Households with hard floors, rugs and pets want their floors swept and wiped every day without doing it themselves. The product is a robot vacuum cleaner that also mops, with a dock in which it charges by itself.

It must find its way through several rooms in the dark, stop short of stairs, and pass under beds and between chair legs. It must not wet the floor while it charges. The owner empties the dust and fills the water without tools, and clears wound-up hair with no more than a screwdriver. The dock stands with its back to a wall.

The buyer moulds parts and builds small drives for household appliances. Its largest press closes with 450 tonnes. Its line assembles by hand with power screwdrivers, and has nobody to fit or adjust parts. Battery voltage and wall adapter are shared with its other cleaners.

| Need | Target or limit |
|---|---|
| Volume | 100,000 a year |
| Robot, bristles apart | 380 mm across, 105 mm high |
| Dock | 180 wide, 140 deep, 100 mm high |
| Mass, robot and dock | 4 kg, empty |
| Load carried | 0.35 L dust, 0.3 L water, 0.4 kg in all |
| Suction | 4,000 Pa |
| Rated power | 45 W |
| Running time, quiet mode | 4 h |
| Battery | 14.76 V |
| Adapter | 24 V, 1 A, 5.5 x 2.1 mm plug |
| Recharge | within 8 h |
| Travel | at least 0.25 m/s |
| Thresholds | 20 mm |
| Touch noticed on the front half | 5 N |
| Safety | IEC 60335-1 and 60335-2-2 |
| Factory cost, robot and dock | 85 US dollars |

**Design reasoning**

**What the floor asks**

Of the 4 kg allowed I plan about 3.1 kg for the robot. With 0.4 kg aboard it weighs 34 N, so a drive wheel carries up to 17 N. The hard cases are a 20 mm threshold, a full tank behind the wheels, and four hours on one charge.

**1. A round body that turns in its own width**

The body is 345 mm across. A square-fronted body at the 380 mm limit would clean corners better, but its corners lie 190 x 1.41 = 269 mm from the middle and would catch furniture as it turns. A side brush reaches about 37 mm past the rim instead.

**2. Seeing in the dark costs 18 mm**

A camera in the deck would save the turret, but it sees nothing in a dark room. A bought laser rangefinder looks out under a cap that rises from the 77 mm deck to 95 mm, still 10 mm under the limit. The cap has no touch switch: if it jams under a sofa, the robot must notice that its wheels stall or slip.

**3. Heavy things ahead, dust and water behind**

- Bin and tank form one box that slides out at the rear, so the deck stays closed over the electronics.
- The tank's plan is about 6,300 mm² and 48 mm deep: 0.30 L to the brim. With a filter and frame 64 mm wide the dust room would hold about 0.34 L below filter and lid, 0.01 L too little. They are 54 mm wide, which frees 10 x 70 x 19 = 13,300 mm³ beside them and makes 0.34 + 0.013 = 0.353 L. That costs a sixth of the filter's area, so the suction must be measured with it.
- The battery lies across the body, 72 mm ahead of the axle, as a counterweight.
- The empty robot balances an estimated 15 mm ahead of the axle. A load of 0.4 kg at 118 mm behind it moves that point back by 0.4 x 133 / 3.5 = 15 mm, so a full robot may tip back. A tail roller 0.5 mm off the floor catches it.

**4. Wheels that follow the floor over a threshold**

A 45 degree ramp under the nose rises from 8 to 20.2 mm and lifts the robot onto a 20 mm edge. The belly then rests 12 mm higher than usual. Wheels fixed to the body would hang in the air, so each wheel sits on a trailing arm that drops 28.6 mm.

- A spring of 0.307 N/mm, stretched by 34.8 mm, pulls with 10.7 N at 45 mm above the pivot. That gives 10.7 x 45 / 60 = 8 N at the tyre, and about 2.5 N at full drop.
- With the belly on the edge, two tyres at about 5.4 N and a friction of 0.7 pull 7.6 N. The belly drags with about (34 - 11) x 0.3 = 6.9 N. This is tight, and both frictions are assumed, so the spring must become stronger: 1 N more at each tyre would pull 9.0 N against 6.4 N.
- When the robot stands, a lug on the arm bears on its carrier, so the springs do not set the ride height.

**5. Enough torque from cheap motors**

The cost aim rules out brushless wheel motors with their drivers. A brushed 370 motor at 5,100 rpm drives through 60:1, which gives 85 rpm and 0.30 m/s on a 34 mm wheel radius.

- Carpet, with an assumed rolling resistance of 0.15, needs 17 x 0.15 x 34 = 87 N mm a wheel; 200 is rated.
- A wheel climbing a 20 mm edge needs 17 N x 31 mm = 0.53 N m; the peak is 0.6. Friction alone cannot lift it, as that would take a coefficient of 31 / 14 = 2.2, so the tyre's lugs must hook onto the edge.
- At that peak the last gear pair carries 600 / 18 = 33 N on 4.3 mm of tooth, about 32 MPa.
- The wheel overhangs, so its 17 N alone put 17 x 23 / 13.5 = 29 N on the inner bush, or 1 MPa on 6 x 5 mm; the gear's force comes on top.

Acetal and nylon gears alternate, so that every mesh pairs unlike plastics. The arm doubles as the gear case, in glass-filled nylon.

**6. A brush that floats, and air that cannot slip past**

A roller fixed to the body would dig into carpet. The housing swings about two pins and rises 5 mm. A 12 W brushed motor turns the roller at 1,200 rpm through 6.5:1; its rated 0.06 N m gives 3 N at the blade tips. The blades form a vee whose ends lead, so dirt moves towards the throat.

A silicone bellows joins the moving throat to the bin. Air then passes the filter, leaves the bin through its left wall, and enters a bought 4,000 Pa blower. Foam seals the joints between bin and blower.

**7. Water only while it moves**

A wick would go on wetting the floor in the dock. A pump draws from the tank through a self-closing valve and feeds four 1 mm jets in the mop plate. The channel forks twice, so the way to each jet is equally long. The pump and its hoses stay low at the rear, and the main board sits ahead of the turret.

The cloth stays damp after the pump stops, so before release the dock needs a thin waterproof mat, on which it and the parked robot stand together. The cloth is 296 mm wide and ends 396 mm from the wall, so with 20 mm to spare for crooked parking the mat must be about 340 mm wide and reach 420 mm, against 180 x 140 mm allowed for the dock, so the buyer must say whether it may lie there.

**8. A touch without adjustment**

Two sprung levers hold the bumper forward in vee slots. They push with 1.8 N at rest and 2.4 N at the end of its 3.5 mm travel. Their flags cut light barriers after 1.5 mm. A push from the side must first slide the bumper along the vees, which go back 3.1 mm for 2 mm sideways. Against 2 N from the levers, with an assumed friction of 0.3, that takes 2 x (1.55 + 0.3) / (1 - 0.3 x 1.55) = 6.9 N, more than the 5 N allowed. Vees of 45 degrees would take 3.7 N; the model doesn't have them yet.

**9. Four hours, and home again**

Four cells would hold 36 Wh and leave 9 W for everything. Eight hold 14.76 x 4.93 = 73 Wh, or 18 W for four hours. Charging at 1.1 A takes 4.5 h plus the taper.

Sprung contacts in the dock press up on two pads under the nose. When the tail sinks by 0.5 mm the pads rise by 0.4 mm; the contacts can follow by about 2 mm. Their force is estimated at 0.75 N. Mains stays in the adapter, whose plug enters the dock at its side.

**Cables**

At 45 W the pack gives 3 A, as much as one contact of the board's socket carries, so each pole has two cores from the battery's plug to the board. Leads to the rear run over the roller's well, on the right through combs, with slack at the arms and the roller housing.

**Making 100,000 a year**

- Shells, bin and ducts: moulded ABS, mostly 2 to 2.8 mm thick with 0.6 degrees of draft. The chassis covers about 85,000 mm²; at 30 MPa that needs 260 tonnes.
- Gear cases: glass-filled nylon, with bush seats and gear pin bores moulded in; the wheel arms' pivot bores are drilled.
- Tyres, roller blades and side brush: TPE moulded over their cores or bristles.
- Bellows, keypad and flap: silicone, compression moulded.
- Contacts and pads: blanked and formed from strip, then nickel-plated.
- Wheel axles: cold-headed. Caster stem: turned.
- Gaskets: die-cut foam.
- Bought: motors, blower, rangefinder, battery, pump, sensors, bearings and pins.
- 88 thread-forming screws go straight into plastic, which saves inserts.

**Assembly**

1. Build wheel modules, roller module, bin, top and dock aside.
2. Fit tail roller, caster, levers, most sensors, brush drive and pump to the chassis.
3. Lower the wheel modules until their pegs enter the chassis' floor, and screw them from below.
4. Fit ducts, blower, main board and rangefinder; plug in the leads, and those of later parts as they go in.
5. Fit the roller module from below and the bumper from the front, then battery, pads, cliff and carpet sensors and bottom cover from below.
6. Add roller, guard, bin and top, then side brush and mop.

**Service**

The bin comes out at a press on its latch. The guard unclips, and the roller slides sideways out of its socket. Caster and tail rollers pull out. One screw frees the side brush, and eight more then free the cover over the battery.

**Check against the brief**

The model lacks the dock's mat, the stronger wheel springs and the flatter vees.

| Target | Verdict |
|---|---|
| Volume | Not shown: the tooling suits it, but press hours and line time per robot have to be worked out; line rate to be tested |
| Robot size | Met: 345 across, 95 high |
| Dock size | Met without the mat: 158 x 121 x 88 mm, with the plug at the side, clear of the wall. Missed with it: about 340 x 420 mm on the floor |
| Mass | Met: 3.44 kg |
| Dust and water | Dust met only with the room full to filter and lid, 0.35 L; water met only to the brim, 0.30 L; the 0.4 kg needs the tail roller. The buyer must say whether volumes count when filled that far |
| Suction | Missed when the fan is held back to 23 W: about 4,000 x (23 / 28)^(2/3) = 3,500 Pa. At full suction the roller must give up those 5 W instead. To be tested at the floor; the blower is rated 4,000 Pa, without reserve |
| Power | To be tested: motor and pump ratings add up to about 50 W, so the controller must hold the fan back or, at full suction, the roller |
| Four hours | To be tested: the average must stay under 18 W |
| Battery, adapter | Met: 14.76 V; charging takes 16.76 x 1.1 = 18 W of the adapter's 24 W |
| Recharge | Met: 4.5 h plus taper |
| Speed | Met: 0.30 m/s |
| Threshold | To be tested with stronger wheel springs: torque suffices, but the wheels climb only if their lugs hook onto the edge; if not, the lugs must be deeper |
| 5 N touch | Missed at the sides: 6.9 N by the sum, until the vees are flatter. To be tested: 2.4 N straight ahead |
| Darkness, stairs | To be tested: rangefinder and four cliff sensors |
| Dry floor in dock | Missed: the damp cloth lies on the floor until the owner takes the mop plate off. To be tested: the stopped pump must hold back the tank's head |
| Tools | Met: a screwdriver for the side brush only |
| Press, hand assembly | Press met: 260 of 450 tonnes. Hand assembly open: pegs and stops set positions, but the tank's and channel's lids also need a welder, shafts and bushes a press, and the roller a tufting machine. The buyer must say whether to add these or buy such parts ready-made |
| Safety standards | To be tested |
| Cost | Not costed: parts, bought units and labour must be added up before release; brushed motors, a charge-only dock and screws without inserts serve it |

design.py (build123d, millimetres) builds the pieces and their assembly, and ends with product, the parts list, where each made piece names the folder of its shop programs. Its other words: bodies: what moves as one, the first standing still; joins: how the copies of a body hold; joints: a tree, each at 0 in the pose drawn; stops: copies that meet at the end of a range; couples: gears, screws, belts and cables; followers: pushed along until they touch; rolls: how it runs on the floor; springs: their two ends; cables: drawn only; order: each copy with the way it comes from, and how far; show: about six seconds of the product at work; along: threaded on before the wire is fixed; bends: pressed aside as the other moves; limbs: a latch, tab or flap that bends as part of its piece; yearly: how many are made in a year; spec: the ratings, loads, sizes and flows of such a product; drives: what moves each axis; tools: tool points with their payload. Part 1 of 4:

FILE: design.py
"""Robot vacuum and mop with a laser turret, standing in its charging dock. x right, y forward, z up."""

import math

from build123d import *


# ---- Moulding and screws
DRAFT, WALL = 0.6, 2
BIG = {"d": 2.9, "boss": 3.2, "pilot": 1.15, "clear": 1.6}  # thread-forming screws; radii of boss and holes
SMALL = {"d": 2.2, "boss": 2.6, "pilot": 0.87, "clear": 1.25}
FILLED_PILOT = 0.93  # for the small screws in glass-filled nylon

# ---- Outside
FRONT_R, REAR_R, RIM_R, PLATE_R = 161, 171, 165, 161
SKIN, WELL_WALL = 2.8, 2.5  # the chassis' outer and inner walls
BELLY, UNDER, FLOOR, ROOF, SEAM, CEILING, DECK, TOP, HEIGHT = 8, 12, 14, 52, 70, 73, 75, 77, 95  # levels under the full height
BUMPER_R, BUMPER_Y, BUMPER_LIP_R, BUMPER_WALL, BUMPER_TRAVEL = 172.5, 1.5, 167.5, 2.6, 3.5
BUMPER_FOOT, BUMPER_BOSS_TOP, BUMPER_TOP, BUMPER_SWAY = 25, 32.3, 74, 2
CHIN_R, CHIN_TOP, CHIN_WALL, CHIN_RIBS = 156.6, 20.8, 2.4, (-75, -60, -45, -30, -20, -7, 7, 20, 30, 45, 60, 75)  # 45 degree ramp for thresholds of 20
GAP_FRONT, GAP_REAR, GAP_SLANT = -1.5, -11.5, 18  # the gap behind each end of the bumper
STRIP_HALF, TURRET_Y, CAP_R, CAP_DISC_R = 43, 28, 40.5, 39
KEY_HALF, KEY_INNER_R, KEY_OUTER_R, KEY_X, KEY_Y = 27, 93, 112, 10, 102
FRONT_PANE, SIDE_PANE = (-56, 56, 41, 56), (33, 49, 40, 57)  # infrared windows
VENT_Y, VENT_Z, VENT_SIZE, VENT_PITCH, VENT_COUNT = -55, 44, (10, 2.2), (11.6, 4.6), (3, 8)
DOCK_Y, DOCK_SIZE, DOCK_CORNER, APRON_HALF = 208, (158, 53), 24, 75.5
DOCK_TOP, APRON_TOP, DOCK_FOOT, DOCK_COVE = 88, 6.5, 1, 14
BRUSH, BRUSH_R, BRUSH_ANGLE = (107, 94), 68, 9

# ---- Wheel modules: places as (y, z), but the carrier's screws and pegs and the lift switch as (x, y), right side
TRACK, WHEEL_R, WHEEL_WIDTH, WHEEL_LUGS = 230, 34, 18, 20
AXLE, PIVOT, TRAIN_ANGLE = (0, WHEEL_R), (60, 20), 5
WHEEL_STAGES = ((0.5, 12, 48), (0.6, 13, 52), (0.8, 12, 45))  # module, pinion, wheel: 60 to 1
SHIFT, BACKLASH = 0.3, 0.06
PINION_WIDTH, TRAIN_WIDTH, BARREL_BORE, HUB_BORE = 4.5, 8.9, 4.1, 5.9
ARM_X, ARM_SPLIT, LID_X, GEAR_X = 125, 136.5, 138.3, 127.3
BARREL_X, CARRIER_X, CARRIER_Y, CARRIER_TOP = (104.8, LID_X), (102, 143.5), (-39.5, 65), 71.5
PIVOT_PIN, PIVOT_EYE, WHEEL_SLOT = 45, 4.5, (104.8, 141.1)
ARM_EARS = ((-23, 34), (24, 56.3), (27, 16.6), (66, 52.3))
ARM_LUG, STOP_PEG, STOP_PEG_R = (-5, 11, 51, 55), (17.5, 37), 2  # the lug carries the robot; the peg holds the dropped arm
SPRING_X, SPRING_Z, SPRING_Y = 135, 65, (-29.5, 49.3)
CARRIER_SCREWS, CARRIER_PEGS = ((146.3, -18), (146.3, 40), (114, -42.3), (99.2, 66.5)), ((106, -42), (99.7, 60))
LIFT_SWITCH = (98, 47.5)

# ---- Roller module: places as (y, z)
ROLLER, FLOAT, ROLLER_TRAIN_ANGLE = (-8, 20), (42, 29), 50
ROLLER_STAGES = ((0.6, 14, 50), (0.8, 17, 31))  # 6.5 to 1
HOUSING_X, HOUSING_R, HOUSING_FOOT, ROLLER_CASE_SPLIT = (-80, 95.5), 21.5, 6, -93.2
ROLLER_X, CORE_R, CORE_BORE, FLANGE_R, BLADE_ROOT, BLADE_R, TUFT_R = (-76.6, 78), 11.5, 8.5, 16, 11, 20.2, 20.8  # the floor bends the blades by 0.2 and the tufts by 0.8
ROLLER_TRAIN_WIDTH, SOCKET_LENGTH, SQUARE_LENGTH, ROLLER_SLIDE = 10.6, 4.5, 6.6, 5.8
IDLE_X, IDLE_WIDTH = ROLLER_X[1] + 3.4, 7.2
BLADE_HALF, BLADE_VEE, BLADE_THICK, BLADE_RING_R, ROLLER_TURN = 73, 3.5, 2.1, 13, 25
TUFTS_A_ROW, TUFT_PITCH, TUFT_D, TUFT_HOLE, TUFT_SEAT, TUFT_BOSS_R = 18, 8, 2.4, 2.3, 4.2, 14
HOUSING_SCREWS = ((18.5, 9), (-34.2, 9), (-28, 36.7))
ROLLER_CASE_EARS = ((-21.8, 9.9), (-12.2, 45.4), (18.5, 21.3), (8.4, 63.8))
FLOAT_ARM_X, FLOAT_STOP_Z, FLOAT_REST_Y, FLOAT_DROP = (26.5, 30.5), 43, 25, 2
THROAT, THROAT_Y, THROAT_BEAD = (32, 22, 36), -36, (-34.9, 0.8)  # half width, bottom, top; mouth; place and height of the bead
PORT_WALL, PORT_HOLE = (41.7, -47.4, 42), 3.2  # holds the bellows' rear end: half width, rear face, top; its hole, out from the throat's bore
GUARD_UNDER, LIP_HALF, LIP_Y, LIP_SECTION = 3.6, 75, -27.3, ((0, 0), (-6.7, 0), (-6.7, -1), (-2.8, -1), (-6, -3.6), (-4.8, -3.6))
GUARD_HOOKS = ((50, 1), (-50, 1), (62, -1), (-62, -1))  # x, front or rear
GUARD_CATCH, GUARD_TAB_Y, GUARD_KEY, SKID_X = 20, 27, 4, 70

# ---- Chassis layout
WELL, PIVOT_WELL, BATTERY_BAY = (-99, 99, -39.5, 33), (-31, 31, 30, 50), (-80, 66, 53, 91)
BATTERY, BATTERY_PLUG = (-2, 72), (-75.7, 72)
CASTER, CASTER_TRAIL, CASTER_R, CASTER_HALF, CASTER_WELL_R, CASTER_ROOF, CASTER_NECK = (0, 131), 7, 11, 8, 22.5, 32, 52
TAIL, TAIL_R, TAIL_HALF, TAIL_RAMP_Y = (-160, 6), 5.5, 5, -136  # (y, z) of the roller that carries the full tank, 0.5 off the floor
CASTER_PIN, TAIL_PIN = (3, 26), (2, 18)
DRAIN, DRAIN_D = (0, -54), 6.5  # drains the bin's bay; drilled where the sprue stood
TUBES, DECK_POST = ((97, 116), (151, -4), (98, -126)), (55, -28)  # screws of the top frame and its middle support, right side
TUBE_TOP, POST = 64, 22
COVER_POSTS = ((85, 124), (25, 100), (75, 42.5))
GUIDE, GUIDE_R, GUIDE_WELL, TONGUE_X = (156, 12.3), 3, (145.5, 170, 1.3, 22), (36, 48)  # hold the bumper's strip, right side
CLIFF_R, CLIFF_ANGLES, CARPET = 150, (-58.7, -24, 24, 58.7), (-70, 104)
PAD, PAD_SIZE = (36, 128), 15
LEVER, LEVER_Z, LEVER_REACH, LEVER_SPRING_X, LEVER_SPRING_Y = (28, 150), 29, 42, 50, (122, 138)
BARRIER, BARRIER_POST = (69, 124), (69, 116.5)
BUMPER_SCREW_R, BUMPER_SCREW_ANGLES = 168.2, (-85, -48, -14.5, 14.5, 48, 85)
BRUSH_MOTOR, BRUSH_EARS = (83, 102), ((87.5, 83.5), (106, 111.3))
BOARD_Z, BOARD_THICK, BOARD_HALF, BOARD_Y = 58.5, 1.6, 84, (68, 130)
BATTERY_SOCKET = (-74.5, 75)  # under the board, plugged from the battery's bay
BOARD_POSTS = ((-58, 85), (58, 85), (-52, 108), (52, 108), (0, 114))
LIDAR_Z, LIDAR_MOTOR_X, LIDAR_EARS = 64.5, 48, ((30, 30), (-30, 30), (-30, -30), (30, -30))
CAP_POST_R, COLLAR_TOP = 35.6, 79
FRONT_SENSOR_POSTS, FRONT_SENSOR_Z, WALL_SENSOR_POST, WALL_SENSOR_Z = ((-14, 144), (14, 144)), 44, (150.5, 27), 42
WALL_SENSOR_PEG, PEG_R = (149.5, 19.5), 0.9
RIBS = ((12, 92, 12, 110), (52, 92, 52, 105), (45, 34, 45, 52), (60, 34, 60, 52), (100.5, 120, 102.3, 122.2), (155, -4, 158, -4), (101.5, -130, 103.5, -133))  # right side
RIB_TOP, COMBS_Y, HARNESS_X, HARNESS_Z = 44, (15, -25), (82, 87, 92), 55
HALL_POST, LEVEL_POST, SENSOR_TURNS = (84, -50), (-82, -106), (90, 180)
PLATE_HOOKS = ((56, 138), (128, 78), (150, 22), (52, -12), (108, -110))
PLATE_CATCH, BIN_RAIL_X = 63.5, 20

# ---- Air and water
EXHAUST_ANGLE, FAN_RADIAL, FAN_ACROSS, FAN_Z, FAN_HEIGHT = 200, 125.5, 30, 42, 18
FAN_EARS, FAN_EAR_Z = ((29.5, 18.5), (-4, -39.3)), 50
EXHAUST_U, EXHAUST_V, EXHAUST_TOP = (148, 166.3), (-20, 14), 68
INLET_R, INLET_MOUTH_X, INLET_TOP, INLET_SCREWS = 22, -74.4, 40, ((7.7, -24.7), (-24.7, 0))
AIR_PORT, DIRT_PORT = (17, 21, 34), (32, 21, 33)  # half width, bottom, top
PORT_FACE, FLAP_STUDS, FLAP_HINGE_Z, FLAP_OPEN = -50, ((-20, 36.2), (0, 36.2), (20, 36.2)), 33.7, 70
SEAL, SEAL_GAP, LID_GAP, WELD_BEAD = 2, 1.4, 1.5, 0.4  # foam: free, squeezed, and under the bin's lid; height of an energy director
BIN_HALF, TANK_HALF, BIN_FRONT, BIN_STEP, BIN_TOP, BIN_PULL = 72, 88, -44, -118, 64, 135
DUST_REAR, TANK_LID_Y, BIN_BROW = -116.6, -118.4, -41.8
CHUTE_X, FILTER_X, FILTER_FOOT, FILTER_NOTCH = -62, (-59.6, -6), 45, (-108, -54, 56.5)
LID_HINGE, LID_ARM_X, LID_LUG_X, LID_CATCH, LID_STOP = (-124.5, 67.2), (62.7, 67.7), (68, 72), 55.8, (10, 2.4)  # the stop: behind and above the hinge
LID_TAB = (7, 9)  # half width and reach of the catch's finger tab
LATCH_HALF, LATCH_Y, LATCH_Z, LATCH_TRAVEL, LATCH_SEAT = 13.4, (-158.9, -148.6), 46, 3.6, 36
FILLER, BREATHER, BIN_MAGNET = (-52, -142), (45, -142), (66, -50)
VALVE, NOZZLE_POST, NOZZLE_PEG, PUMP, DRIP = (80.5, 22), (88.5, -108), (88.5, -101.5), (102, -84, 28), (82, -79.5)
PUMP_PORTS, HOSE_BEND = ((-4.5, -6), (4.5, 6)), 14
PUMP_EARS, SPEAKER, SPEAKER_EARS = ((7, 12.5), (7, -12.5)), (132, -57), ((15.6, 9), (-15.6, -9))
MOP_R, MOP_FRONT, MOP_Z, MOP_HOOK, MOP_CATCH = 164, -46, 4, (124, -97), 22
MOP_RAMP, MOP_TOE, CLOTH_FRONT, MOP_GRIP, MOP_GRIP_R = 36, 2.2, -62, (122.7, -124.8), 14
TAPE_SIZE, TAPES = (90, 15), ((-96, -70), (0, -70), (96, -70), (-58, -116), (58, -116))
JET_PITCH, JET_D, CHANNEL_PITCH, CHANNEL_PEG = 70, 1, 7, (95, -76)

# ---- Dock inside, y from the tower's middle
DOCK_TUBES, DOCK_TUBE_TOP = ((60, 13.5), (60, -13.5)), 78
DOCK_BOARD_Z, DOCK_BOARD, DOCK_POSTS = 38, (-46, 46, -18, 20), ((-38, 14), (-20, -12), (50, 0))
JACK_X, JACK_TONGUE, BEAM_X, BAFFLE = 74.5, 7.5, 4, (5.3, -21.2, -4.5, 50)  # the baffle: half width of its mask, front, rear, top
DOCK_PANE, PANE_FLANGE, DOCK_WALL, DOCK_JACK_Z, CONTACT_SCREW_Y = (-45, 45, 34, 58), 2.5, 2.8, 46, -8
CONTACT_WINDOW = (8.5, 25)  # from a pad's middle to the front and rear edges of its window in the apron
# Middle lines of the strips as (y, z), with thickness, inside radius and width
CONTACT = {"line": ((-3, 10.3), (-14, 10.3), (-21, 3.5), (-69, 3.5), (-75, 7.7), (-83, 7.7), (-87, 4.9)), "t": 0.6, "r": 1.4, "w": 10}
PAD_STRIP = {"line": ((12, 11.8), (7.3, 11.8), (7.3, 8.2), (-7.3, 8.2), (-7.3, 11.8), (-12, 11.8), (-12, 19)), "t": 0.4, "r": 0.5, "w": PAD_SIZE}


# ---- Places that follow from the sizes
def polar(r, angle, centre=(0, 0)):
    return centre[0] + r * math.cos(math.radians(angle)), centre[1] + r * math.sin(math.radians(angle))


def sides(*spots):
    """The spots of the left side, then those of the right."""
    return [(s * x, y) for s in (-1, 1) for x, y in spots]


def around(centre, spots):
    return [(centre[0] + x, centre[1] + y) for x, y in spots]


def shafts(output, stages, angle):
    """Shaft centres of a straight gear train, from the motor to the output."""
    steps = [m * (a + b) / 2 for m, a, b in stages]
    return [polar(sum(steps[k:]), angle, output) for k in range(len(stages) + 1)]


def swing(pivot, point, height):
    """Degrees about x that bring a point behind the pivot to a height."""
    arm = math.dist(pivot, point)
    return math.degrees(math.asin((point[1] - pivot[1]) / arm) - math.asin((height - pivot[1]) / arm))


def lean(height):
    return height * math.tan(math.radians(DRAFT))


WHEEL_SHAFTS, ROLLER_SHAFTS = shafts(AXLE, WHEEL_STAGES, TRAIN_ANGLE), shafts(ROLLER, ROLLER_STAGES, ROLLER_TRAIN_ANGLE)
WHEEL_MOTOR_SCREWS = [polar(8.5, TRAIN_ANGLE + a, WHEEL_SHAFTS[0]) for a in (90, 270)]  # 370 motor: M2.5, 17 apart
ROLLER_MOTOR_SCREWS = [polar(8, ROLLER_TRAIN_ANGLE + a, ROLLER_SHAFTS[0]) for a in (90, 270)]  # 385 motor: M2.5, 16 apart
WHEEL_DROP = round(swing(PIVOT, STOP_PEG, FLOOR + STOP_PEG_R), 1)
FLOAT_LIFT = -round(swing(FLOAT, (ROLLER[0], FLOAT_STOP_Z), ROOF - WALL - 2), 1)
FAN = polar(FAN_ACROSS, EXHAUST_ANGLE + 90, polar(FAN_RADIAL, EXHAUST_ANGLE))
BUMPER_SCREWS = [polar(BUMPER_SCREW_R, 90 - a, (0, BUMPER_Y)) for a in BUMPER_SCREW_ANGLES]
CAP_POSTS = [polar(CAP_POST_R, a, (0, TURRET_Y)) for a in (45, 135, 225, 315)]
BOARD_TOP, LIDAR_POSTS = BOARD_Z + BOARD_THICK, around((0, TURRET_Y), LIDAR_EARS)
STRIP_UNDER, GUIDE_ROOF, LID_UNDER, INLET_FOOT = BUMPER_FOOT - WALL, BUMPER_FOOT + 0.2, BIN_TOP + LID_GAP, FLOOR + SEAL_GAP
GUIDE_SEAT, CHANNEL_TOP = GUIDE_ROOF - 3.6, UNDER - SEAL_GAP - 1.5
JETS = [(k * JET_PITCH / 2, DRIP[1] - CHANNEL_PITCH) for k in (-3, -1, 1, 3)]


# ---- Sketches
def disc(r, *spots):
    with BuildSketch() as s:
        with Locations(*(spots or [(0, 0)])):
            Circle(r)
    return s.sketch


def rect(x0, x1, y0, y1, r=0):
    with BuildSketch() as s:
        with Locations(((x0 + x1) / 2, (y0 + y1) / 2)):
            RectangleRounded(abs(x1 - x0), abs(y1 - y0), r) if r else Rectangle(abs(x1 - x0), abs(y1 - y0))
    return s.sketch


def outline(*points):
    """A closed outline. A point (x, y, "arc") lies on the arc from the point before it to the one after."""
    runs = zip(points, points[1:] + points[:1], points[2:] + points[:2])
    edges = [Edge.make_three_point_arc(a, b[:2], c) if len(b) == 3 else Edge.make_line(a, b) for a, b, c in runs if len(a) == 2]
    with BuildSketch() as s:
        make_face(edges)
    return s.sketch


def hull(a, ra, b, rb):
    """Two circles and their tangents."""
    way = math.degrees(math.atan2(b[1] - a[1], b[0] - a[0]))
    off = math.degrees(math.acos((ra - rb) / math.dist(a, b)))
    return outline(polar(ra, way + off, a), (*polar(ra, way + 180, a), "arc"), polar(ra, way - off, a),
                   polar(rb, way - off, b), (*polar(rb, way, b), "arc"), polar(rb, way + off, b))


def hexagon(across):
    return outline(*[polar(across / math.sqrt(3), 60 * k) for k in range(6)])


def grown(box, by):
    return box[0] - by, box[1] + by, box[2] - by, box[3] + by


def merged(sketches):
    first, *rest = sketches
    return first + rest if rest else first


def pair(sketch):
    """A sketch of the right side, and its mirror image."""
    with BuildSketch() as s:
        add(sketch)
        mirror(about=Plane.YZ)
    return s.sketch


def turned(sketch, angle):
    return Rot(0, 0, angle) * sketch


def teeth(module, count, shift, pinion):
    """Involute teeth of 20 degrees. A pinion has a tooth toward +x, a wheel a gap toward -x."""
    pressure, pitch = math.radians(20), module * count / 2
    base, tip, root = pitch * math.cos(pressure), pitch + module * (1 + shift), pitch - module * (1.25 - shift)

    def half(r):
        roll = math.acos(min(1, base / r))
        return math.degrees((math.pi / 2 + 2 * shift * math.tan(pressure) - BACKLASH / module) / count + math.tan(pressure) - pressure - math.tan(roll) + roll)

    points, mid = [], (max(base, root) + tip) / 2
    for k in range(count):
        a = (0 if pinion else 180 + 180 / count) + 360 * k / count
        points += [polar(root, a - half(root)), (*polar(mid, a - half(mid)), "arc"), polar(tip, a - half(tip)),
                   polar(tip, a + half(tip)), (*polar(mid, a + half(mid)), "arc"), polar(root, a + half(root))]
    return outline(*points)


def strip_section(strip):
    """The edge view of a bent strip."""
    with BuildSketch() as s:
        with BuildLine():
            FilletPolyline(*strip["line"], radius=strip["r"] + strip["t"] / 2)
        trace(line_width=strip["t"])
    return s.sketch


# ---- Features
PLANES = {"X": Plane.YZ, "Y": Plane.XZ, "Z": Plane.XY}
WAYS = {"X": Vector(1, 0, 0), "Y": Vector(0, 1, 0), "Z": Vector(0, 0, 1)}
CORED = []  # each pocket with the side that it opens to: the way its steel leaves the mould


def prism(sketch, start, end, draft=DRAFT, along="Z"):
    """The sketch extruded from start to end along an axis, narrowing toward the end."""
    way, origin = WAYS[along] * math.copysign(1, end - start), WAYS[along] * start
    solids = extrude(Pos(origin) * (PLANES[along] * sketch), abs(end - start), dir=way, mode=Mode.PRIVATE).solids()
    if draft:
        solids = [s.draft([f for f in s.faces() if abs(f.normal_at().dot(way)) < 0.5], Plane(origin, z_dir=way), draft) for s in solids]
    return Part(solids)


def spun(*points, about="Z"):
    """An outline of (radius, place along the axis) revolved about that axis."""
    plane = {"Z": Plane.XZ, "X": Plane((0, 0, 0), (0, 1, 0), (0, 0, -1)), "Y": Plane.XY}[about]
    return revolve(plane * outline(*points), Axis((0, 0, 0), WAYS[about]), mode=Mode.PRIVATE)


def core_out(room, opens):
    add(room, mode=Mode.SUBTRACT)
    CORED.append((opens, room))


def pad(sketch, start, end, draft=DRAFT, along="Z"):
    add(prism(sketch, start, end, draft, along))


def pocket(sketch, start, end, draft=DRAFT, along="Z", opens=None):
    core_out(prism(sketch, start, end, draft, along), opens or ("+" if start > end else "-") + along)


def bores(spots, r, mouth, floor, along="Z", lead=0.4):
    """Straight seats with a lead-in."""
    pocket(disc(r, *spots), mouth, floor, 0, along)
    pocket(disc(r + lead, *spots), mouth, mouth + math.copysign(lead + 0.1, floor - mouth), 45, along)


def pegs(spots, foot, top):
    """Posts whose pins keep a part from turning about its screw."""
    pad(disc(PEG_R + 0.8, *spots), foot, top)
    pad(disc(PEG_R, *spots), top, top + 1.8, 5)


def bosses(spots, foot, top, screw=BIG, depth=8.5, along="Z"):
    """Screw bosses from foot to top, with their pilot holes."""
    pad(disc(screw["boss"], *spots), foot, top, along=along)
    pocket(disc(screw["pilot"], *spots), top, top - math.copysign(depth, top - foot), along=along)


def towers(spots, under, top, screw=BIG):
    """Tall bosses on a wall, cored from below."""
    pad(disc(4.4, *spots), under + 1, top - 9)
    pocket(disc(2.7, *spots), under, top - 11)
    bosses(spots, top - 9, top, screw)


def screw_tubes(spots, under, top):
    """Tubes in which a screw is driven from below; a flared collar centres the boss that it enters."""
    pad(disc(5.4, *spots), under + 1, top + 2)
    pocket(disc(BIG["boss"] + 0.35, *spots), top + 2, top, 10)
    pocket(disc(3.7, *spots), under, top - WALL)
    pocket(disc(BIG["clear"], *spots), top, top - WALL, 0)


def snap_hook(face, middle, facing, root, catch, window=None, back=0.0, barb=0.7, leg=1.5):
    """A leg 8 wide from root past catch. Its barb stands out of face toward facing; the steel under it comes through a window from that level, or else sideways."""
    s, up, axis = (1 if facing[0] == "+" else -1), math.copysign(1, catch - root), facing[1]
    across, tip = "Y" if axis == "X" else "X", catch + up * (2.6 + back)
    plan = lambda a, b, half: rect(face + s * a, face + s * b, middle - half, middle + half) if axis == "X" else rect(middle - half, middle + half, face + s * a, face + s * b)
    wedge = lambda points, opens: pocket(outline(*[(face + s * a, z) for a, z in points]), middle - 4.3, middle + 4.3, 0, across, opens)
    pad(plan(-leg, barb + lean(abs(catch - root)), 4), root, tip)
    wedge(((-0.4, tip), (barb + 0.2, tip), (barb + 0.2, tip - up * 2.3)), "+Z" if up > 0 else "-Z")
    if window is None:
        pocket(plan(0, 2, 4.5), root, catch, 0, opens=facing)
    else:
        pocket(plan(0.05 - lean(abs(catch - window)), barb + 1, 4.5), window, catch)
    if back:
        wedge(((0.05, catch), (barb + 0.05, catch), (barb + 0.05, catch + up * back)), "-Z" if up > 0 else "+Z")


def pin_seats(y, z, pin, half, root, window, **hook):
    """Two cheeks beside a roller, slotted from below for its pin. A hook under each end of the pin lets it go at a pull."""
    d, end = pin[0], pin[1] / 2 + 0.1
    pad(pair(rect(half + 0.4, end - 1.9, y - 4.5, y + 4.5)), root, z - d)
    pocket(pair(rect(half, end - 1.6, y - d / 2 - 0.1, y + d / 2 + 0.1)), z - d, z + d / 2)
    for face, facing in ((-end, "+X"), (end, "-X")):
        snap_hook(face, y, facing, root, z - d / 2, window, back=0.3, **hook)


def skids(places, heel, nose, root):
    """Ribs ahead of a roller, which slope from nose down to heel, both as (y, z), and lift it over an edge."""
    side = outline((heel[0] - 3, heel[1]), heel, nose, (nose[0], root + 1), (heel[0] - 3, root + 1))
    add(prism(merged([rect(x - 0.9, x + 0.9, heel[0] - 2, nose[0] - 0.2) for x in places]), root, heel[1] - 1) & prism(side, places[0] - 2, places[-1] + 2, 0, "X"))


def mirrored(make):
    """The left-hand piece."""
    right = make()
    with BuildPart() as p:
        add(right)
        mirror(about=Plane.YZ, mode=Mode.REPLACE)
    return p.part


# ---- Body
def gap_y(at, x):
    """Where an edge of the bumper's gap lies, x out from the middle."""
    return at - (x - FRONT_R) * math.tan(math.radians(GAP_SLANT))


def behind(at):
    """All that lies behind an edge of the bumper's gaps."""
    return pair(outline((0, gap_y(at, 150)), (150, gap_y(at, 150)), (180, gap_y(at, 180)), (180, -180), (0, -180)))


def chassis_plan(inset=0):
    return disc(FRONT_R - inset) + (disc(REAR_R - inset) & behind(GAP_REAR - inset))


def bin_plan(out=0.0):
    return pair(outline((0, BIN_FRONT + out), (BIN_HALF + out, BIN_FRONT + out), (BIN_HALF + out, BIN_STEP + out), (TANK_HALF + out, BIN_STEP + out), (TANK_HALF + out, -180), (0, -180)))


def cliff_plan(length, width):
    return merged([turned(rect(-length / 2, length / 2, CLIFF_R - width / 2, CLIFF_R + width / 2, 1), a) for a in CLIFF_ANGLES])


def make_chassis(drilled=True):
    """The tub that carries every module."""
    inside = prism(chassis_plan(SKIN - 1), SEAM, FLOOR - 1)
    with BuildPart() as p:
        pad(chassis_plan(), SEAM, UNDER)
        pocket(chassis_plan(SKIN), SEAM, FLOOR)
        bevel = CHIN_R - CHIN_WALL - 0.3 + UNDER - BELLY  # clears the bottom cover's ramp
        add(spun((bevel, UNDER), (bevel + 4, UNDER), (bevel + 4, UNDER + 4)) - prism(behind(GAP_REAR), BELLY, POST, 0), mode=Mode.SUBTRACT)
        # bin bay, open at the rear
        add(prism(bin_plan(3.4) & rect(-100, 100, -175, WELL[2] - 1), FLOOR, SEAM) & inside)
        pocket(bin_plan(1) + rect(-BIN_HALF - 1, BIN_HALF + 1, BIN_FRONT, WELL[2] + 1), SEAM, FLOOR)
        pad(pair(rect(48, 56, BIN_FRONT - lean(BIN_TOP - FLOOR - 2), WELL[2])), FLOOR, FLOOR + 2, 0)  # stops of the bin
        guide = BIN_HALF + 0.15 - lean(BIN_TOP - FLOOR)  # holds the bin against the air port's gasket
        pad(merged([outline((BIN_HALF + 1.5, y - 7), (BIN_HALF + 1.5, y + 7), (guide, y + 1), (guide, y - 1)) for y in (BIN_FRONT - 12, BIN_STEP + 14)]), FLOOR, RIB_TOP)
        pocket(rect(-78, -70, FAN[1] - INLET_R - 1.5, FAN[1] + INLET_R + 1.5) + rect(VALVE[0] - 5.2, VALVE[0] + 5.2, BIN_STEP - 1, BIN_STEP + 5), SEAM, FLOOR)
        # wells of roller, battery and caster, open below
        pad(merged([rect(*grown(box, WELL_WALL + (0.5 if box == PIVOT_WELL else 0))) for box in (WELL, PIVOT_WELL, BATTERY_BAY)]), FLOOR, ROOF)
        pocket(rect(*WELL) + rect(*PIVOT_WELL) + rect(*BATTERY_BAY), UNDER, ROOF - WALL)
        half, rear, top = PORT_WALL  # the bellows' room, and the wall that it is buttoned into
        pad(rect(-half, half, rear, WELL[2] - 1), FLOOR, top)
        pocket(rect(2.2 - half, half - 2.2, rear + WALL, WELL[2] + 1), UNDER, ROOF + 0.5)
        pocket(throat_plan(PORT_HOLE), rear - 1, rear + WALL + 1, 0, "Y")
        pocket(pair(rect(PIVOT_WELL[1] - 1, PIVOT_WELL[1] + 3.2, FLOAT[0] - 1.7, FLOAT[0] + 1.7)), UNDER, FLOAT[1] + 1.6)
        pocket(rect(-98, -35.5, -19, WELL[3] + 3.5), ROOF, 38)  # for the roller's motor
        pocket(Pos(BATTERY_SOCKET) * rect(-4.5, 4.5, -9, 9, 1), ROOF, ROOF - WALL, 0)  # for the battery's plug
        pad(disc(CASTER_WELL_R + WALL, CASTER), FLOOR, CASTER_ROOF + WALL)
        pad(disc(4.6, CASTER), CASTER_ROOF + WALL, CASTER_NECK)
        pocket(disc(CASTER_WELL_R, CASTER), UNDER, CASTER_ROOF)
        pocket(disc(2.75, CASTER), CASTER_NECK, CASTER_ROOF, 0.5)
        # ribs, and combs for the harness
        pad(pair(merged([hull(rib[:2], 0.85, rib[2:], 0.85) for rib in RIBS])), FLOOR, RIB_TOP)
        pad(merged([rect(x - 1.5, x + 1.5, y - 1, y + 1) for x in (HARNESS_X[0] - 2.5, *[x + 2.5 for x in HARNESS_X]) for y in COMBS_Y]), ROOF, HARNESS_Z + 4)
        pad(pair(rect(CARRIER_X[1] + 0.3, CARRIER_X[1] + 3.9, PIVOT[0] - 2.5, PIVOT[0] + 1.5)), FLOOR, PIVOT[1] + 1.5)  # keep the pivot pins in
        # openings in the floor
        wheel = rect(*WHEEL_SLOT, -37, 37) + rect(ARM_X - 1, WHEEL_SLOT[1], 30, 57)
        tab = rect(PAD[0] - PAD_SIZE / 2 - 0.5, PAD[0] + PAD_SIZE / 2 + 0.5, PAD[1] - 17.8, PAD[1] - 10.8)  # passes the plug of the pad's lead
        hook = rect(MOP_HOOK[0] - 3, MOP_HOOK[0] + 0.1, MOP_HOOK[1] - 4.4, MOP_HOOK[1] + 4.4)
        screws = disc(BIG["clear"], *sides(*CARRIER_SCREWS, *CARRIER_PEGS), *around(FAN, INLET_SCREWS))
        pocket(merged([pair(wheel + tab + hook), cliff_plan(18.4, 8.4), disc(6.5, BRUSH), disc(7.2, CARPET), screws]), FLOOR, UNDER, 0)
        pad(pair(rect(MOP_HOOK[0] + 0.1, MOP_HOOK[0] + 2.3, MOP_HOOK[1] - 6, MOP_HOOK[1] + 6) + rect(MOP_HOOK[0] + 2, MOP_HOOK[0] + 6, MOP_HOOK[1] - 0.8, MOP_HOOK[1] + 0.8)), FLOOR, MOP_CATCH, 0.5)
        # finger recesses over the mop plate's tabs, and the tail roller's seat
        add(prism(disc(MOP_GRIP_R + WALL, *sides(MOP_GRIP)), FLOOR, UNDER + MOP_GRIP_R + WALL) & inside)
        pocket(disc(MOP_GRIP_R, *sides(MOP_GRIP)), UNDER, UNDER + MOP_GRIP_R)
        pin_seats(*TAIL, TAIL_PIN, TAIL_HALF, UNDER, FLOOR, barb=0.6, leg=1.2)
        skids((-9.7, 0, 9.7), (TAIL[0] + TAIL_R + 3, 2), (TAIL_RAMP_Y, UNDER), UNDER)
        # guides of the bumper's strip, open below
        add(prism(pair(rect(*grown(GUIDE_WELL, 1.6))), FLOOR, GUIDE_ROOF + WALL) & inside)
        pocket(pair(rect(*GUIDE_WELL) + (rect(TONGUE_X[0] - 2.5, TONGUE_X[1] + 2.5, 130, 165) - disc(FRONT_R - 4.8))), UNDER, GUIDE_ROOF)
        pad(pair(Pos(GUIDE) * rect(-BIG["boss"], BIG["boss"], -BIG["boss"], BIG["boss"], 1)), GUIDE_ROOF + WALL, GUIDE_ROOF + 8.3)
        pocket(disc(BIG["pilot"], *sides(GUIDE)), GUIDE_ROOF, GUIDE_ROOF + 6.8)
        # notches in the wall: front and wall sensors, bumper levers
        pocket(rect(-32, 32, 152, 165) + rect(150, 165, SIDE_PANE[0], SIDE_PANE[1]), SEAM, 40)
        pocket(pair(rect(LEVER[0] + LEVER_REACH - 4, LEVER[0] + LEVER_REACH + 4.5, 138, 152)), SEAM, LEVER_Z - 4)
        # posts
        screw_tubes(sides(*TUBES), UNDER, TUBE_TOP)
        pad(disc(4.4, *sides(DECK_POST)), ROOF, TUBE_TOP)
        pocket(disc(2.7, *sides(DECK_POST)), ROOF - WALL, TUBE_TOP - WALL)
        bosses([*BRUSH_EARS, *around(PUMP, PUMP_EARS), *around(SPEAKER, SPEAKER_EARS)], FLOOR, POST)
        bosses([*sides(BARRIER_POST), HALL_POST, LEVEL_POST], FLOOR, POST, SMALL, 7)
        pegs(sides(BARRIER), FLOOR, POST)
        pegs([WALL_SENSOR_PEG], GUIDE_ROOF + WALL, WALL_SENSOR_Z)
        pad(merged([Pos(spot) * turned(rect(-4.4, 4.4, 2.2, 4.45), a) for spot, a in zip((HALL_POST, LEVEL_POST), SENSOR_TURNS)]), FLOOR, POST - 1)  # square the two sensor boards
        pad(pair(merged([Pos(LIFT_SWITCH) * rect(-4.5, -3, s * 3.8, s * 6.4) for s in (-1, 1)])), FLOOR, FLOOR + 2, 0)  # square the lift switches
        feet = around(FAN, INLET_SCREWS)
        pad(disc(BIG["boss"] + 1.2, *feet) - disc(BIG["boss"] - 0.15, *feet) - inlet_plan(INLET_R + 0.8, INLET_MOUTH_X), FLOOR, INLET_FOOT - 0.2, 0)  # seats of the inlet duct's feet
        bosses([NOZZLE_POST], FLOOR, VALVE[1] - 1, SMALL, 7)
        pad(disc(1.3, NOZZLE_PEG), FLOOR, VALVE[1] + 1.5)
        bosses(sides((LIFT_SWITCH[0] - 7.5, LIFT_SWITCH[1])), FLOOR, FLOOR + 4.5, SMALL, 5.3)
        pad(disc(BIG["boss"], *sides(*COVER_POSTS)), FLOOR, POST + 0.5)
        pocket(disc(BIG["pilot"], *sides(*COVER_POSTS)), UNDER, POST - 1)
        towers(BOARD_POSTS[2:4], UNDER, BOARD_Z)
        towers(BOARD_POSTS[4:], CASTER_ROOF, BOARD_Z)
        pad(disc(BIG["boss"], *BOARD_POSTS[:2]), ROOF, BOARD_Z)
        pocket(disc(BIG["pilot"], *BOARD_POSTS[:2]), BOARD_Z, ROOF - 0.7)
        bosses(LIDAR_POSTS, ROOF, LIDAR_Z, depth=12)
        towers(around(FAN, FAN_EARS[1:]), UNDER, FAN_EAR_Z)
        towers([WALL_SENSOR_POST], UNDER, WALL_SENSOR_Z, SMALL)
        pad(hull(polar(4.2, 10, WALL_SENSOR_POST), 1.2, polar(5.2, 10, WALL_SENSOR_POST), 1.2), FLOOR, WALL_SENSOR_Z - 9)
        bosses(FRONT_SENSOR_POSTS, CASTER_ROOF + WALL, FRONT_SENSOR_Z, SMALL, 9.5)
        # pivots of the bumper levers, and cradles of their springs
        pad(disc(3.8, *sides(LEVER)), FLOOR, LEVER_Z - 3)
        pocket(disc(2, *sides(LEVER)), UNDER, LEVER_Z - 5)
        bosses(sides(LEVER), LEVER_Z - 3, LEVER_Z + 3.3, SMALL, 7)
        pad(pair(rect(LEVER_SPRING_X - 5, LEVER_SPRING_X + 5, LEVER_SPRING_Y[0] - 2, LEVER_SPRING_Y[0] + 5)), FLOOR, LEVER_Z + 4)
        pocket(pair(rect(LEVER_SPRING_X - 3, LEVER_SPRING_X + 3, LEVER_SPRING_Y[0] - lean(7), LEVER_SPRING_Y[0] + 6)), LEVER_Z + 4, LEVER_Z - 2.7)
        pocket(pair(rect(LEVER_SPRING_X - 3, LEVER_SPRING_X + 3, LEVER_SPRING_Y[0], LEVER_SPRING_Y[0] + 3)), UNDER, LEVER_Z - 4.7)
        # seat of the exhaust duct, and the spigot that drips onto the mop
        u, (v0, v1) = EXHAUST_U[0], EXHAUST_V
        pad(turned(rect(u - 1.7, u + 12, v0 - 1.7, v1 + 1.7) - rect(u - 0.1, u + 13, v0 - 0.1, v1 + 0.1) - rect(u - 3, u + 1, v0 + 1, 0), EXHAUST_ANGLE), FLOOR, FLOOR + 3, 0)
        pad(disc(1.85, DRIP), FLOOR, FLOOR + 6)
        pocket(disc(0.95, DRIP), UNDER, FLOOR + 6)
        # vents: air on the left, sound on the right
        with BuildSketch(mode=Mode.PRIVATE) as vents:
            with Locations((VENT_Y, VENT_Z)), GridLocations(*VENT_PITCH, *VENT_COUNT):
                RectangleRounded(*VENT_SIZE, 0.4)
        for s in (-1, 1):
            pocket(vents.sketch, s * 175, s * 150, 0, "X")
        if drilled:
            pocket(disc(DRAIN_D / 2, DRAIN), FLOOR, UNDER, 0)
    return p.part


def make_bottom_cover():
    """Closes the battery bay, lifts the nose over thresholds, and traps bumper, cliff sensors, charging pads and the roller's pivot"""
    top, screws, ramp, ledge = BELLY + WALL, sides(*COVER_POSTS), lambda z: CHIN_R + z - BELLY, STRIP_UNDER - 0.2
    notch = pair(rect(0, WHEEL_SLOT[1] + 0.7, -180, 24) + rect(WHEEL_SLOT[0] - 1, WHEEL_SLOT[1] + 0.7, 0, 57) + rect(GUARD_HOOKS[0][0] - 10, GUARD_HOOKS[0][0] + 10, 0, WELL[3] + 4, 4))
    pad_box = (PAD[0] - PAD_SIZE / 2, PAD[0] + PAD_SIZE / 2, PAD[1] - PAD_SIZE / 2, PAD[1] + PAD_SIZE / 2)
    outside = spun((0, BELLY), (CHIN_R, BELLY), (ramp(CHIN_TOP - 0.6), CHIN_TOP - 0.6), (ramp(CHIN_TOP - 0.6), GUIDE_ROOF), (0, GUIDE_ROOF))
    rest = FLOAT[1] - 4 / math.cos(math.radians(FLOAT_DROP)) - (FLOAT[0] - FLOAT_REST_Y) * math.tan(math.radians(FLOAT_DROP))
    with BuildPart() as p:
        add(spun((0, BELLY), (CHIN_R + 14, BELLY), (CHIN_R + 14, CHIN_TOP), (ramp(CHIN_TOP) - CHIN_WALL, CHIN_TOP), (ramp(top) - CHIN_WALL, top), (0, top)))
        pad(merged([turned(rect(-0.75, 0.75, FRONT_R - 0.3, 172), a) for a in CHIN_RIBS]), UNDER, CHIN_TOP)  # lean on the chassis
        pad(pair(rect(TONGUE_X[0] - 2.1, TONGUE_X[1] + 2.1, 130, 165) & (disc(FRONT_R - 0.7) - disc(FRONT_R - 3.1))), top, ledge)
        pad(disc(5.4, *sides(GUIDE)), top, ledge)
        pad(disc(GUIDE_R, *sides(GUIDE)), ledge, GUIDE_ROOF, 0)
        add(outside, mode=Mode.INTERSECT)
        pocket(behind(GAP_FRONT) - disc(CHIN_R - 0.5), CHIN_TOP, BELLY, 0)
        pocket(notch + rect(-170, 170, -180, -26), top, BELLY, 0)
        pad(disc(4.6, *screws) + pair(rect(*grown(pad_box, 2))) - pair(rect(pad_box[0] - 0.2, pad_box[1] + 0.2, 110, 150)), top, UNDER, 0)
        pad(pair(rect(pad_box[0] - 1, pad_box[1] + 1, PAD[1] - 12, PAD[1] + 12)), top, UNDER - PAD_STRIP["t"], 0)
        pocket(pair(rect(*grown(pad_box, 0.2))) + pair(rect(pad_box[0] - 0.2, pad_box[1] + 0.2, PAD[1] - 8.2, PAD[1] + 8.2)), UNDER, BELLY, 0.5)
        pad(pair(rect(FLOAT_ARM_X[0] - 1, FLOAT_ARM_X[1], FLOAT_REST_Y - lean(rest - top), FLOAT_REST_Y + 2.3)), top, rest)  # rests of the roller housing
        pad(pair(rect(PIVOT_WELL[1], PIVOT_WELL[1] + 2.6, FLOAT[0] - 1.4, FLOAT[0] + 1.4)), top, FLOAT[1] - 1.6)
        pad(rect(-71.5, -69.5, 72, 88), top, 24)  # end of the battery
        heads = disc(3.2, *sides(*CARRIER_SCREWS[:2], CARRIER_SCREWS[3])) + disc(3.7, *sides(*TUBES[:2]))
        pocket(merged([disc(CASTER_WELL_R, CASTER), disc(12.5, BRUSH), disc(6.2, CARPET), cliff_plan(16.4, 6.4), heads]), top, BELLY, 0)
        pocket(disc(3.1, *screws), BELLY, top + 0.4, 0)
        pocket(disc(3.1, *sides(GUIDE)), BELLY, GUIDE_SEAT)
        pocket(disc(BIG["clear"], *screws), UNDER, top + 0.4, 0)
        pocket(disc(BIG["clear"], *sides(GUIDE)), GUIDE_ROOF, GUIDE_SEAT, 0)
    return p.part


def strip_plan(half):
    return hull((0, TURRET_Y), half, (0, 200), half)


def key_plan(out=0.0):
    with BuildSketch() as s:
        add((disc(KEY_OUTER_R + out) - disc(KEY_INNER_R - out)) & rect(-KEY_HALF - out, KEY_HALF + out, 0, 200))
        fillet(s.vertices(), 2.5 + out)
    return s.sketch


def make_top_frame():
    crown, seat, turret = TOP - 0.4, PLATE_R + 0.5, (0, TURRET_Y)
    front = spun((0, CEILING), (RIM_R, CEILING), (RIM_R, crown - 2), (RIM_R - 0.6, crown - 0.6, "arc"), (RIM_R - 2, crown), (0, crown))
    rear = spun((0, SEAM), (REAR_R, SEAM), (REAR_R - 0.05, SEAM + 1.2), (REAR_R - 3, DECK, "arc"), (RIM_R - 2, crown), (0, crown))
    with BuildPart() as p:
        add(front & prism(rect(-180, 180, -8, 180), SEAM, TOP, 0))
        add(rear & prism(rect(-180, 180, -180, -8), SEAM, TOP, 0))
        core_out(spun((0, SEAM), (REAR_R - SKIN, SEAM), (REAR_R - SKIN, SEAM + 0.6), (REAR_R - 4.7, CEILING), (0, CEILING)), "-Z")
        pocket(disc(seat), TOP, DECK, 0)
        pocket(behind(GAP_FRONT) - behind(GAP_REAR) - disc(FRONT_R - 0.2), TOP, SEAM)
        pad((disc(FRONT_R - 0.4) - disc(FRONT_R - SKIN)) - behind(GAP_REAR), CEILING, SEAM, 0)
        # collar of the turret, and seat of the keypad
        pad(disc(CAP_R - 0.7, turret), DECK, COLLAR_TOP)
        pocket(disc(CAP_R - 2.4, turret), CEILING, COLLAR_TOP - WALL)
        pocket(disc(32.2, turret) + disc(SMALL["clear"], *CAP_POSTS), COLLAR_TOP, COLLAR_TOP - WALL, 0)
        pocket(key_plan(4.2), DECK, DECK - 0.9, 0)
        pocket(key_plan(1.5), DECK - 0.9, CEILING, 0)
        # bosses, catches of the top plate and the bin's latch, rib over the exhaust duct
        bosses(sides(*TUBES, DECK_POST), CEILING, TUBE_TOP, depth=9.3)
        pad(pair(merged([rect(x + 0.1, x + 2, y - 5, y + 5) for x, y in PLATE_HOOKS])), CEILING, PLATE_CATCH)
        pocket(pair(merged([rect(x - 3, x + 0.1, y - 4.4, y + 4.4) for x, y in PLATE_HOOKS])), DECK, CEILING, 0)
        pad(rect(-10, 10, LATCH_Y[0] + 0.8, LATCH_Y[0] + 2.7), CEILING, SEAM, 0)
        pad(pair(rect(BIN_RAIL_X - 0.7, BIN_RAIL_X + 0.7, 2.5 - REAR_R, BIN_FRONT + 4)), CEILING, SEAM, 0)  # rails that hold the bin down on its way
        pad(disc(2.2, *LIDAR_POSTS), CEILING, LIDAR_Z + 4.5)  # stand on the rangefinder's screws when the turret is pressed
        pad(turned(rect(EXHAUST_U[0] + 11, EXHAUST_U[0] + 12.5, *EXHAUST_V), EXHAUST_ANGLE), CEILING, EXHAUST_TOP)
    return p.part


def make_top_plate():
    with BuildPart() as p:
        pad(disc(PLATE_R), DECK, TOP, 0)
        fillet(p.edges().group_by(Axis.Z)[-1], 0.9)
        pocket(strip_plan(STRIP_HALF), TOP, DECK, 0)
        for x, y in sides(*PLATE_HOOKS):
            snap_hook(x, y, "+X" if x > 0 else "-X", DECK, PLATE_CATCH)
    return p.part


def make_gloss_strip():
    with BuildPart() as p:
        pad(disc(PLATE_R), DECK, TOP, 0)
        fillet(p.edges().group_by(Axis.Z)[-1], 0.9)
        add(prism(strip_plan(STRIP_HALF - 0.2), DECK, TOP, 0), mode=Mode.INTERSECT)
        pocket(disc(CAP_R - 0.5, (0, TURRET_Y)) + key_plan(0.3), TOP, DECK, 0)
    return p.part


def make_keypad():
    """Two keys under one arched face; the flange is pinched under the gloss strip."""
    with BuildPart() as p:
        pad(key_plan(), DECK, TOP + 0.3, 0)
        fillet(p.edges().group_by(Axis.Z)[-1], 0.6)
        pad(key_plan(4), DECK, DECK - 1, 0)
        pad(disc(2.5, *sides((KEY_X, KEY_Y))), DECK - 1, BOARD_TOP + 10.1, 2)
    return p.part


def make_turret_cap():
    posts, under = around((0, -TURRET_Y), CAP_POSTS), HEIGHT - 2.5
    with BuildPart() as p:
        pad(disc(CAP_R), HEIGHT - 6, HEIGHT)
        fillet(p.edges().group_by(Axis.Z)[-1], 0.8)
        pocket(disc(CAP_DISC_R + 0.1), HEIGHT, HEIGHT - 0.5, 0)
        pocket(disc(CAP_R - WALL), HEIGHT - 6, under)
        pad(merged([hull(polar(CAP_POST_R, a), 2.5, polar(CAP_R - 1.8, a), 1.4) for a in (45, 135, 225, 315)]), under, COLLAR_TOP)
        pocket(disc(SMALL["pilot"], *posts), COLLAR_TOP, under - 1)
    return p.part


def make_turret_disc():
    with BuildPart() as p:
        pad(disc(CAP_DISC_R), 0, 0.5, 0)
    return p.part


def bumper_ring(inner, outer, z0=BUMPER_FOOT, z1=BUMPER_TOP - WALL):
    """What lies between two radii, measured at the bumper's foot and leaning in with its draft."""
    at = lambda r, z: (r - lean(z - BUMPER_FOOT) if r else 0, z)
    return Pos(0, BUMPER_Y) * spun(at(inner, z0), at(outer, z0), at(outer, z1), at(inner, z1))


def make_bumper():
    centre, shoulder = (0, BUMPER_Y), BUMPER_TOP - 3
    r = BUMPER_R - lean(shoulder - BUMPER_FOOT)
    with BuildPart() as p:
        add(Pos(centre) * spun((0, BUMPER_FOOT), (BUMPER_R, BUMPER_FOOT), (r, shoulder), (r - 0.9, BUMPER_TOP - 0.9, "arc"), (r - 3, BUMPER_TOP), (0, BUMPER_TOP)))
        core_out(bumper_ring(0, BUMPER_R - BUMPER_WALL), "-Z")
        pocket(disc(BUMPER_LIP_R, centre), BUMPER_TOP, BUMPER_TOP - WALL, 0)
        pocket(behind(GAP_FRONT + 0.6), BUMPER_TOP, BUMPER_FOOT)
        pocket(rect(*FRONT_PANE, 4), 178, 155, 0, "Y")
        pocket(rect(*SIDE_PANE, 4), 178, 160, 0, "X")
        # bosses of the lower strip
        webs = [hull(spot, SMALL["boss"], polar(BUMPER_R - 3.3, 90 - a, centre), SMALL["boss"] + 0.3) for spot, a in zip(BUMPER_SCREWS, BUMPER_SCREW_ANGLES)]
        pad(merged(webs), BUMPER_BOSS_TOP, BUMPER_FOOT)
        pocket(disc(SMALL["pilot"], *BUMPER_SCREWS), BUMPER_FOOT, BUMPER_FOOT + 6)
    return p.part


def bumper_pane(box, along):
    inner = BUMPER_R - BUMPER_WALL
    with BuildPart() as p:
        add(bumper_ring(inner, BUMPER_R - 0.2) & prism(rect(*grown(box, -0.15), 3.9), 140, 180, 0, along))
        add(bumper_ring(inner - 1.3, inner) & prism(rect(*grown(box, PANE_FLANGE), 4), 140, 180, 0, along))
    return p.part


def make_front_window():
    return bumper_pane(FRONT_PANE, "Y")


def make_side_window():
    return bumper_pane(SIDE_PANE, "X")


def make_bumper_strip():
    """Screwed under the bumper. Its tongues slide in the chassis' wall; the vee of each slot centres it, and lets it sway and yaw once it is pushed"""
    centre, (x, y), r = (0, BUMPER_Y), GUIDE, GUIDE_R + 0.2
    apex, ends = (x, y + 0.2), [(x + s * BUMPER_SWAY, y + BUMPER_TRAVEL - 0.2) for s in (-1, 1)]
    tabs = pair((rect(*TONGUE_X, 130, 170) - disc(FRONT_R - 4.4)) + rect(x - 8, 175, y - 7, y + 9.2))
    with BuildPart() as p:
        pad((disc(BUMPER_R - 0.4, centre) - (disc(BUMPER_SCREW_R - 5.2, centre) - tabs)) - behind(GAP_FRONT), BUMPER_FOOT, STRIP_UNDER, 10)
        with BuildSketch(mode=Mode.PRIVATE) as slot:
            add(outline(apex, *ends[::-1]))
            offset(amount=r)
        pocket(pair(slot.sketch) + disc(SMALL["clear"], *BUMPER_SCREWS), BUMPER_FOOT, STRIP_UNDER, 0)
    return p.part


def make_bumper_lever():
    """About its pivot: the nose bears on the bumper, and the flag cuts a light barrier's beam after 1.5 of its travel"""
    reach = BUMPER_R - BUMPER_WALL - lean(LEVER_Z - BUMPER_FOOT) - 2
    nose = BUMPER_Y + math.sqrt(reach**2 - (LEVER[0] + LEVER_REACH) ** 2) - LEVER[1]
    elbow, seat = (LEVER_REACH, -14), (LEVER_SPRING_X - LEVER[0], LEVER_SPRING_Y[1] - LEVER[1])
    with BuildPart() as p:
        arm = merged([disc(4.3), hull((0, 0), 2, elbow, 1.7), hull(elbow, 1.9, (LEVER_REACH, nose), 2), rect(seat[0] - 3.5, seat[0] + 3.5, seat[1], seat[1] + 2),
                      rect(seat[0] - 1, seat[0] + 1, seat[1] + 1, seat[1] + 4.5), rect(LEVER_REACH - 0.6, LEVER_REACH + 0.6, BARRIER[1] + 1.5 - LEVER[1], -14)])
        pad(arm, 0, 3, 0)
        pad(arm, 0, -3, 0)
        pad(disc(1.8, (seat[0], 0)), seat[1], seat[1] - 4, 5, "Y")
        pocket(disc(2.75), 3, 0, 0)
        pocket(disc(2.75), -3, 0, 0)
    return p.part


def make_charging_pad():
    with BuildPart() as p:
        pad(strip_section(PAD_STRIP), -PAD_SIZE / 2, PAD_SIZE / 2, 0, "X")
    return p.part


def make_battery_pad():
    with BuildPart() as p:
        pad(rect(-12, 12, -14, 14, 2), 0, 4, 0)
    return p.part


# ---- Wheel module, right side
def arm_plan(inset=0.0):
    return hull(AXLE, 22 - inset, WHEEL_SHAFTS[0], 15 - inset)

def make_right_wheel_arm(drilled=True):
    """The gear case, which is also the swing arm."""
    floor, eye = ARM_X + WALL, (SPRING_Y[1] + 4.7, SPRING_Z)
    with BuildPart() as p:
        pad(merged([arm_plan(), disc(SMALL["boss"] + 0.2, *ARM_EARS), hull(PIVOT, 4.4, (WHEEL_SHAFTS[0][0], 30), 6)]), ARM_SPLIT, ARM_X, along="X")
        pad(hull(eye, 3.8, (eye[0] - 2, 51), 5), ARM_SPLIT, ARM_SPLIT - 3, 0, "X")
        pad(disc(4.2, PIVOT), ARM_X, BARREL_X[0], along="X")
        pad(disc(4, PIVOT), ARM_SPLIT, BARREL_X[1], along="X")
        pad(disc(6.5, AXLE), ARM_X, ARM_X - 4.3, along="X")
        pad(disc(2.5, *WHEEL_SHAFTS[1:3]), ARM_X, ARM_X - 0.7, 0, "X")
        pocket(arm_plan(1.8), ARM_SPLIT, floor, along="X")
        bores([AXLE], 4.48, floor, ARM_X - 3, "X")
        pocket(disc(3.4, AXLE), ARM_X - 3, ARM_X - 4.3, 0, "X")
        bores(WHEEL_SHAFTS[1:3], 1.02, floor, ARM_X + 0.2, "X", 0.3)
        pocket(disc(3.25, WHEEL_SHAFTS[0]) + disc(1.4, *WHEEL_MOTOR_SCREWS), floor, ARM_X, 0, "X")
        pocket(disc(FILLED_PILOT, *ARM_EARS), ARM_SPLIT, floor, along="X")
        pocket(disc(1.6, eye), ARM_SPLIT, ARM_SPLIT - 3, 0, "X")
        if drilled:
            pocket(disc(BARREL_BORE / 2, PIVOT), BARREL_X[1], BARREL_X[0], 0, "X")
        else:
            pocket(disc(1.9, PIVOT), BARREL_X[1], ARM_X, along="X")
            pocket(disc(1.9, PIVOT), BARREL_X[0], ARM_X, along="X")
    return p.part


def make_right_gear_lid():
    with BuildPart() as p:
        pad(arm_plan() + disc(SMALL["boss"] + 0.2, *ARM_EARS), ARM_SPLIT, LID_X, 0, "X")
        pad((arm_plan(1.95) - arm_plan(2.95)) & rect(42, 80, 0, 80), ARM_SPLIT, ARM_SPLIT - 1.2, 0, "X")  # lip
        pad(merged([disc(5.3, AXLE), disc(STOP_PEG_R + 1.9, STOP_PEG), disc(2.6, *WHEEL_SHAFTS[1:3]), rect(*ARM_LUG, 0.5)]), LID_X, LID_X + 2, 0, "X")
        pad(disc(1.4, WHEEL_SHAFTS[0]), ARM_SPLIT, GEAR_X + PINION_WIDTH + 0.5, along="X")  # keeps the pinion on its shaft
        bores([AXLE], 3.48, ARM_SPLIT, ARM_SPLIT + 3, "X")
        pocket(disc(2.4, AXLE), ARM_SPLIT + 3, LID_X + 2, 0, "X")
        bores(WHEEL_SHAFTS[1:3], 1.02, ARM_SPLIT, ARM_X + 14.3, "X", 0.6)
        bores([STOP_PEG], STOP_PEG_R, LID_X + 2, LID_X - 1, "X", 0.3)
        pocket(disc(SMALL["clear"], *ARM_EARS), LID_X, ARM_SPLIT, 0, "X")
    return p.part


def make_right_wheel_carrier():
    (x0, x1), (y0, y1), ceiling = CARRIER_X, CARRIER_Y, CARRIER_TOP - WALL
    plan = lambda t, front: outline((x0 + t, y0 + t), (x1 - 8, y0 + t), (*polar(8 - t, -45, (x1 - 8, y0 + 8)), "arc"), (x1 - t, y0 + 8), (x1 - t, front), (x0 + t, front))
    eye, pin_end, eyes = PIVOT[1] + PIVOT_EYE, x1 - PIVOT_PIN, (PIVOT[0] - PIVOT_EYE, PIVOT[0] + PIVOT_EYE)
    with BuildPart() as p:
        pad(plan(0, y1), FLOOR, CARRIER_TOP)
        pocket(outline((30, CARRIER_TOP), (y1 - 2, eye), (y1 + 1, eye - 5), (y1 + 1, CARRIER_TOP)), x0, x1, 0, "X", "+Z")
        pocket(outline((30, CARRIER_TOP), (33, POST - 0.5), (52, POST - 0.5), (56, eye), (y1, eye), (y1, CARRIER_TOP)), x0, ARM_X, 0, "X", "+Z")
        ties = ((x1 - 2, CARRIER_SCREWS[0][1]), (x1 - 2, CARRIER_SCREWS[1][1]), (CARRIER_SCREWS[2][0], y0 + 2), (x0 + 1.4, y1 - 1))
        pad(merged([hull(spot, BIG["boss"], tie, r) for spot, tie, r in zip(CARRIER_SCREWS, ties, (3.1, 3.1, 3.1, 1.6))]), FLOOR, POST + 1.5)
        pad(rect(pin_end - 1.5, x0 + 1, *eyes), FLOOR, eye)
        pad(hull(CARRIER_PEGS[0], 2.4, (CARRIER_PEGS[0][0], y0 + 1), 2.4), FLOOR, FLOOR + 2.5, 0)
        pad(disc(BIG["clear"] - 0.1, *CARRIER_PEGS), FLOOR, UNDER + 0.2, 10)
        pocket(plan(2.3, y1 + 2) - rect(BARREL_X[1] + 0.35, x1, eyes[0], y1 + 3), FLOOR, ceiling)
        pocket(rect(LID_X - 1, x1 - 1.9, eyes[0] - 1, y1), CARRIER_TOP, eye + 1)
        pocket(disc(BIG["pilot"], *CARRIER_SCREWS), FLOOR, POST + 1.5)
        pocket(rect(x1 - 4, x1 + 2, STOP_PEG[0] - 6.5, STOP_PEG[0] + 4), FLOOR, STOP_PEG[1] + STOP_PEG_R + 1)
        # a step in the outer wall stands on the gear lid's lug
        pad(rect(LID_X + 0.2, x1 - 1.5, ARM_LUG[0] - 1, ARM_LUG[1] + 1), ceiling, ARM_LUG[3])
        pocket(rect(LID_X + 2.3, x1 + 1, ARM_LUG[0] + 1, ARM_LUG[1] - 1), CARRIER_TOP, ARM_LUG[3] + 3)
        # slot for the spring, with the bar that takes its hook
        pad(rect(SPRING_X - 6, SPRING_X + 6.5, y0 + 4.5, SPRING_Y[0]) + rect(SPRING_X - 6, SPRING_X + 2, y0 + 1.5, SPRING_Y[0]), ceiling, SPRING_Z - 1.5)
        pocket(rect(SPRING_X - 3.8, SPRING_X + 3.8, y0 + 4, 36), CARRIER_TOP, SPRING_Z + 1.5)
        pocket(rect(SPRING_X - 2, SPRING_X + 2, y0 + 4.2, SPRING_Y[0] - 3), SPRING_Z + 1.5, SPRING_Z - 1.5, 0)
        bores([PIVOT], 1.98, x1 + 0.1, pin_end, "X", 0.6)
    return p.part


def make_left_wheel_arm():
    return mirrored(make_right_wheel_arm)


def make_left_gear_lid():
    return mirrored(make_right_gear_lid)


def make_left_wheel_carrier():
    return mirrored(make_right_wheel_carrier)


def flatted(r):
    """A motor's shaft, or the bore on it, with the flat."""
    return disc(r) - rect(-2, 2, r - 0.35, 2)


def motor_pinion(stage, shaft_r):
    with BuildPart() as p:
        pad(teeth(stage[0], stage[1], SHIFT, True), 0, PINION_WIDTH, 0)
        pocket(flatted(shaft_r - 0.03), 0, PINION_WIDTH, 0)
    return p.part


def double_gear(wheel, pinion, wheel_z, pinion_z):
    """The wheel of one stage and the pinion of the next, on a pin of 2 mm. Both z run away from their common face."""
    root = wheel[0] * (wheel[2] / 2 - 1.25 - SHIFT)
    with BuildPart() as p:
        pad(teeth(wheel[0], wheel[2], -SHIFT, False), *wheel_z, 0)
        pad(teeth(pinion[0], pinion[1], SHIFT, True), *pinion_z, 0)
        pocket(disc(root - 1.8) - disc(2.8), wheel_z[1], (wheel_z[0] + wheel_z[1]) / 2, 0)
        pocket(disc(1.1), wheel_z[1], wheel_z[0], 0.5)
        pocket(disc(1.11), pinion_z[1], pinion_z[0], 0.5)
    return p.part


def make_wheel_pinion():
    return motor_pinion(WHEEL_STAGES[0], 1)
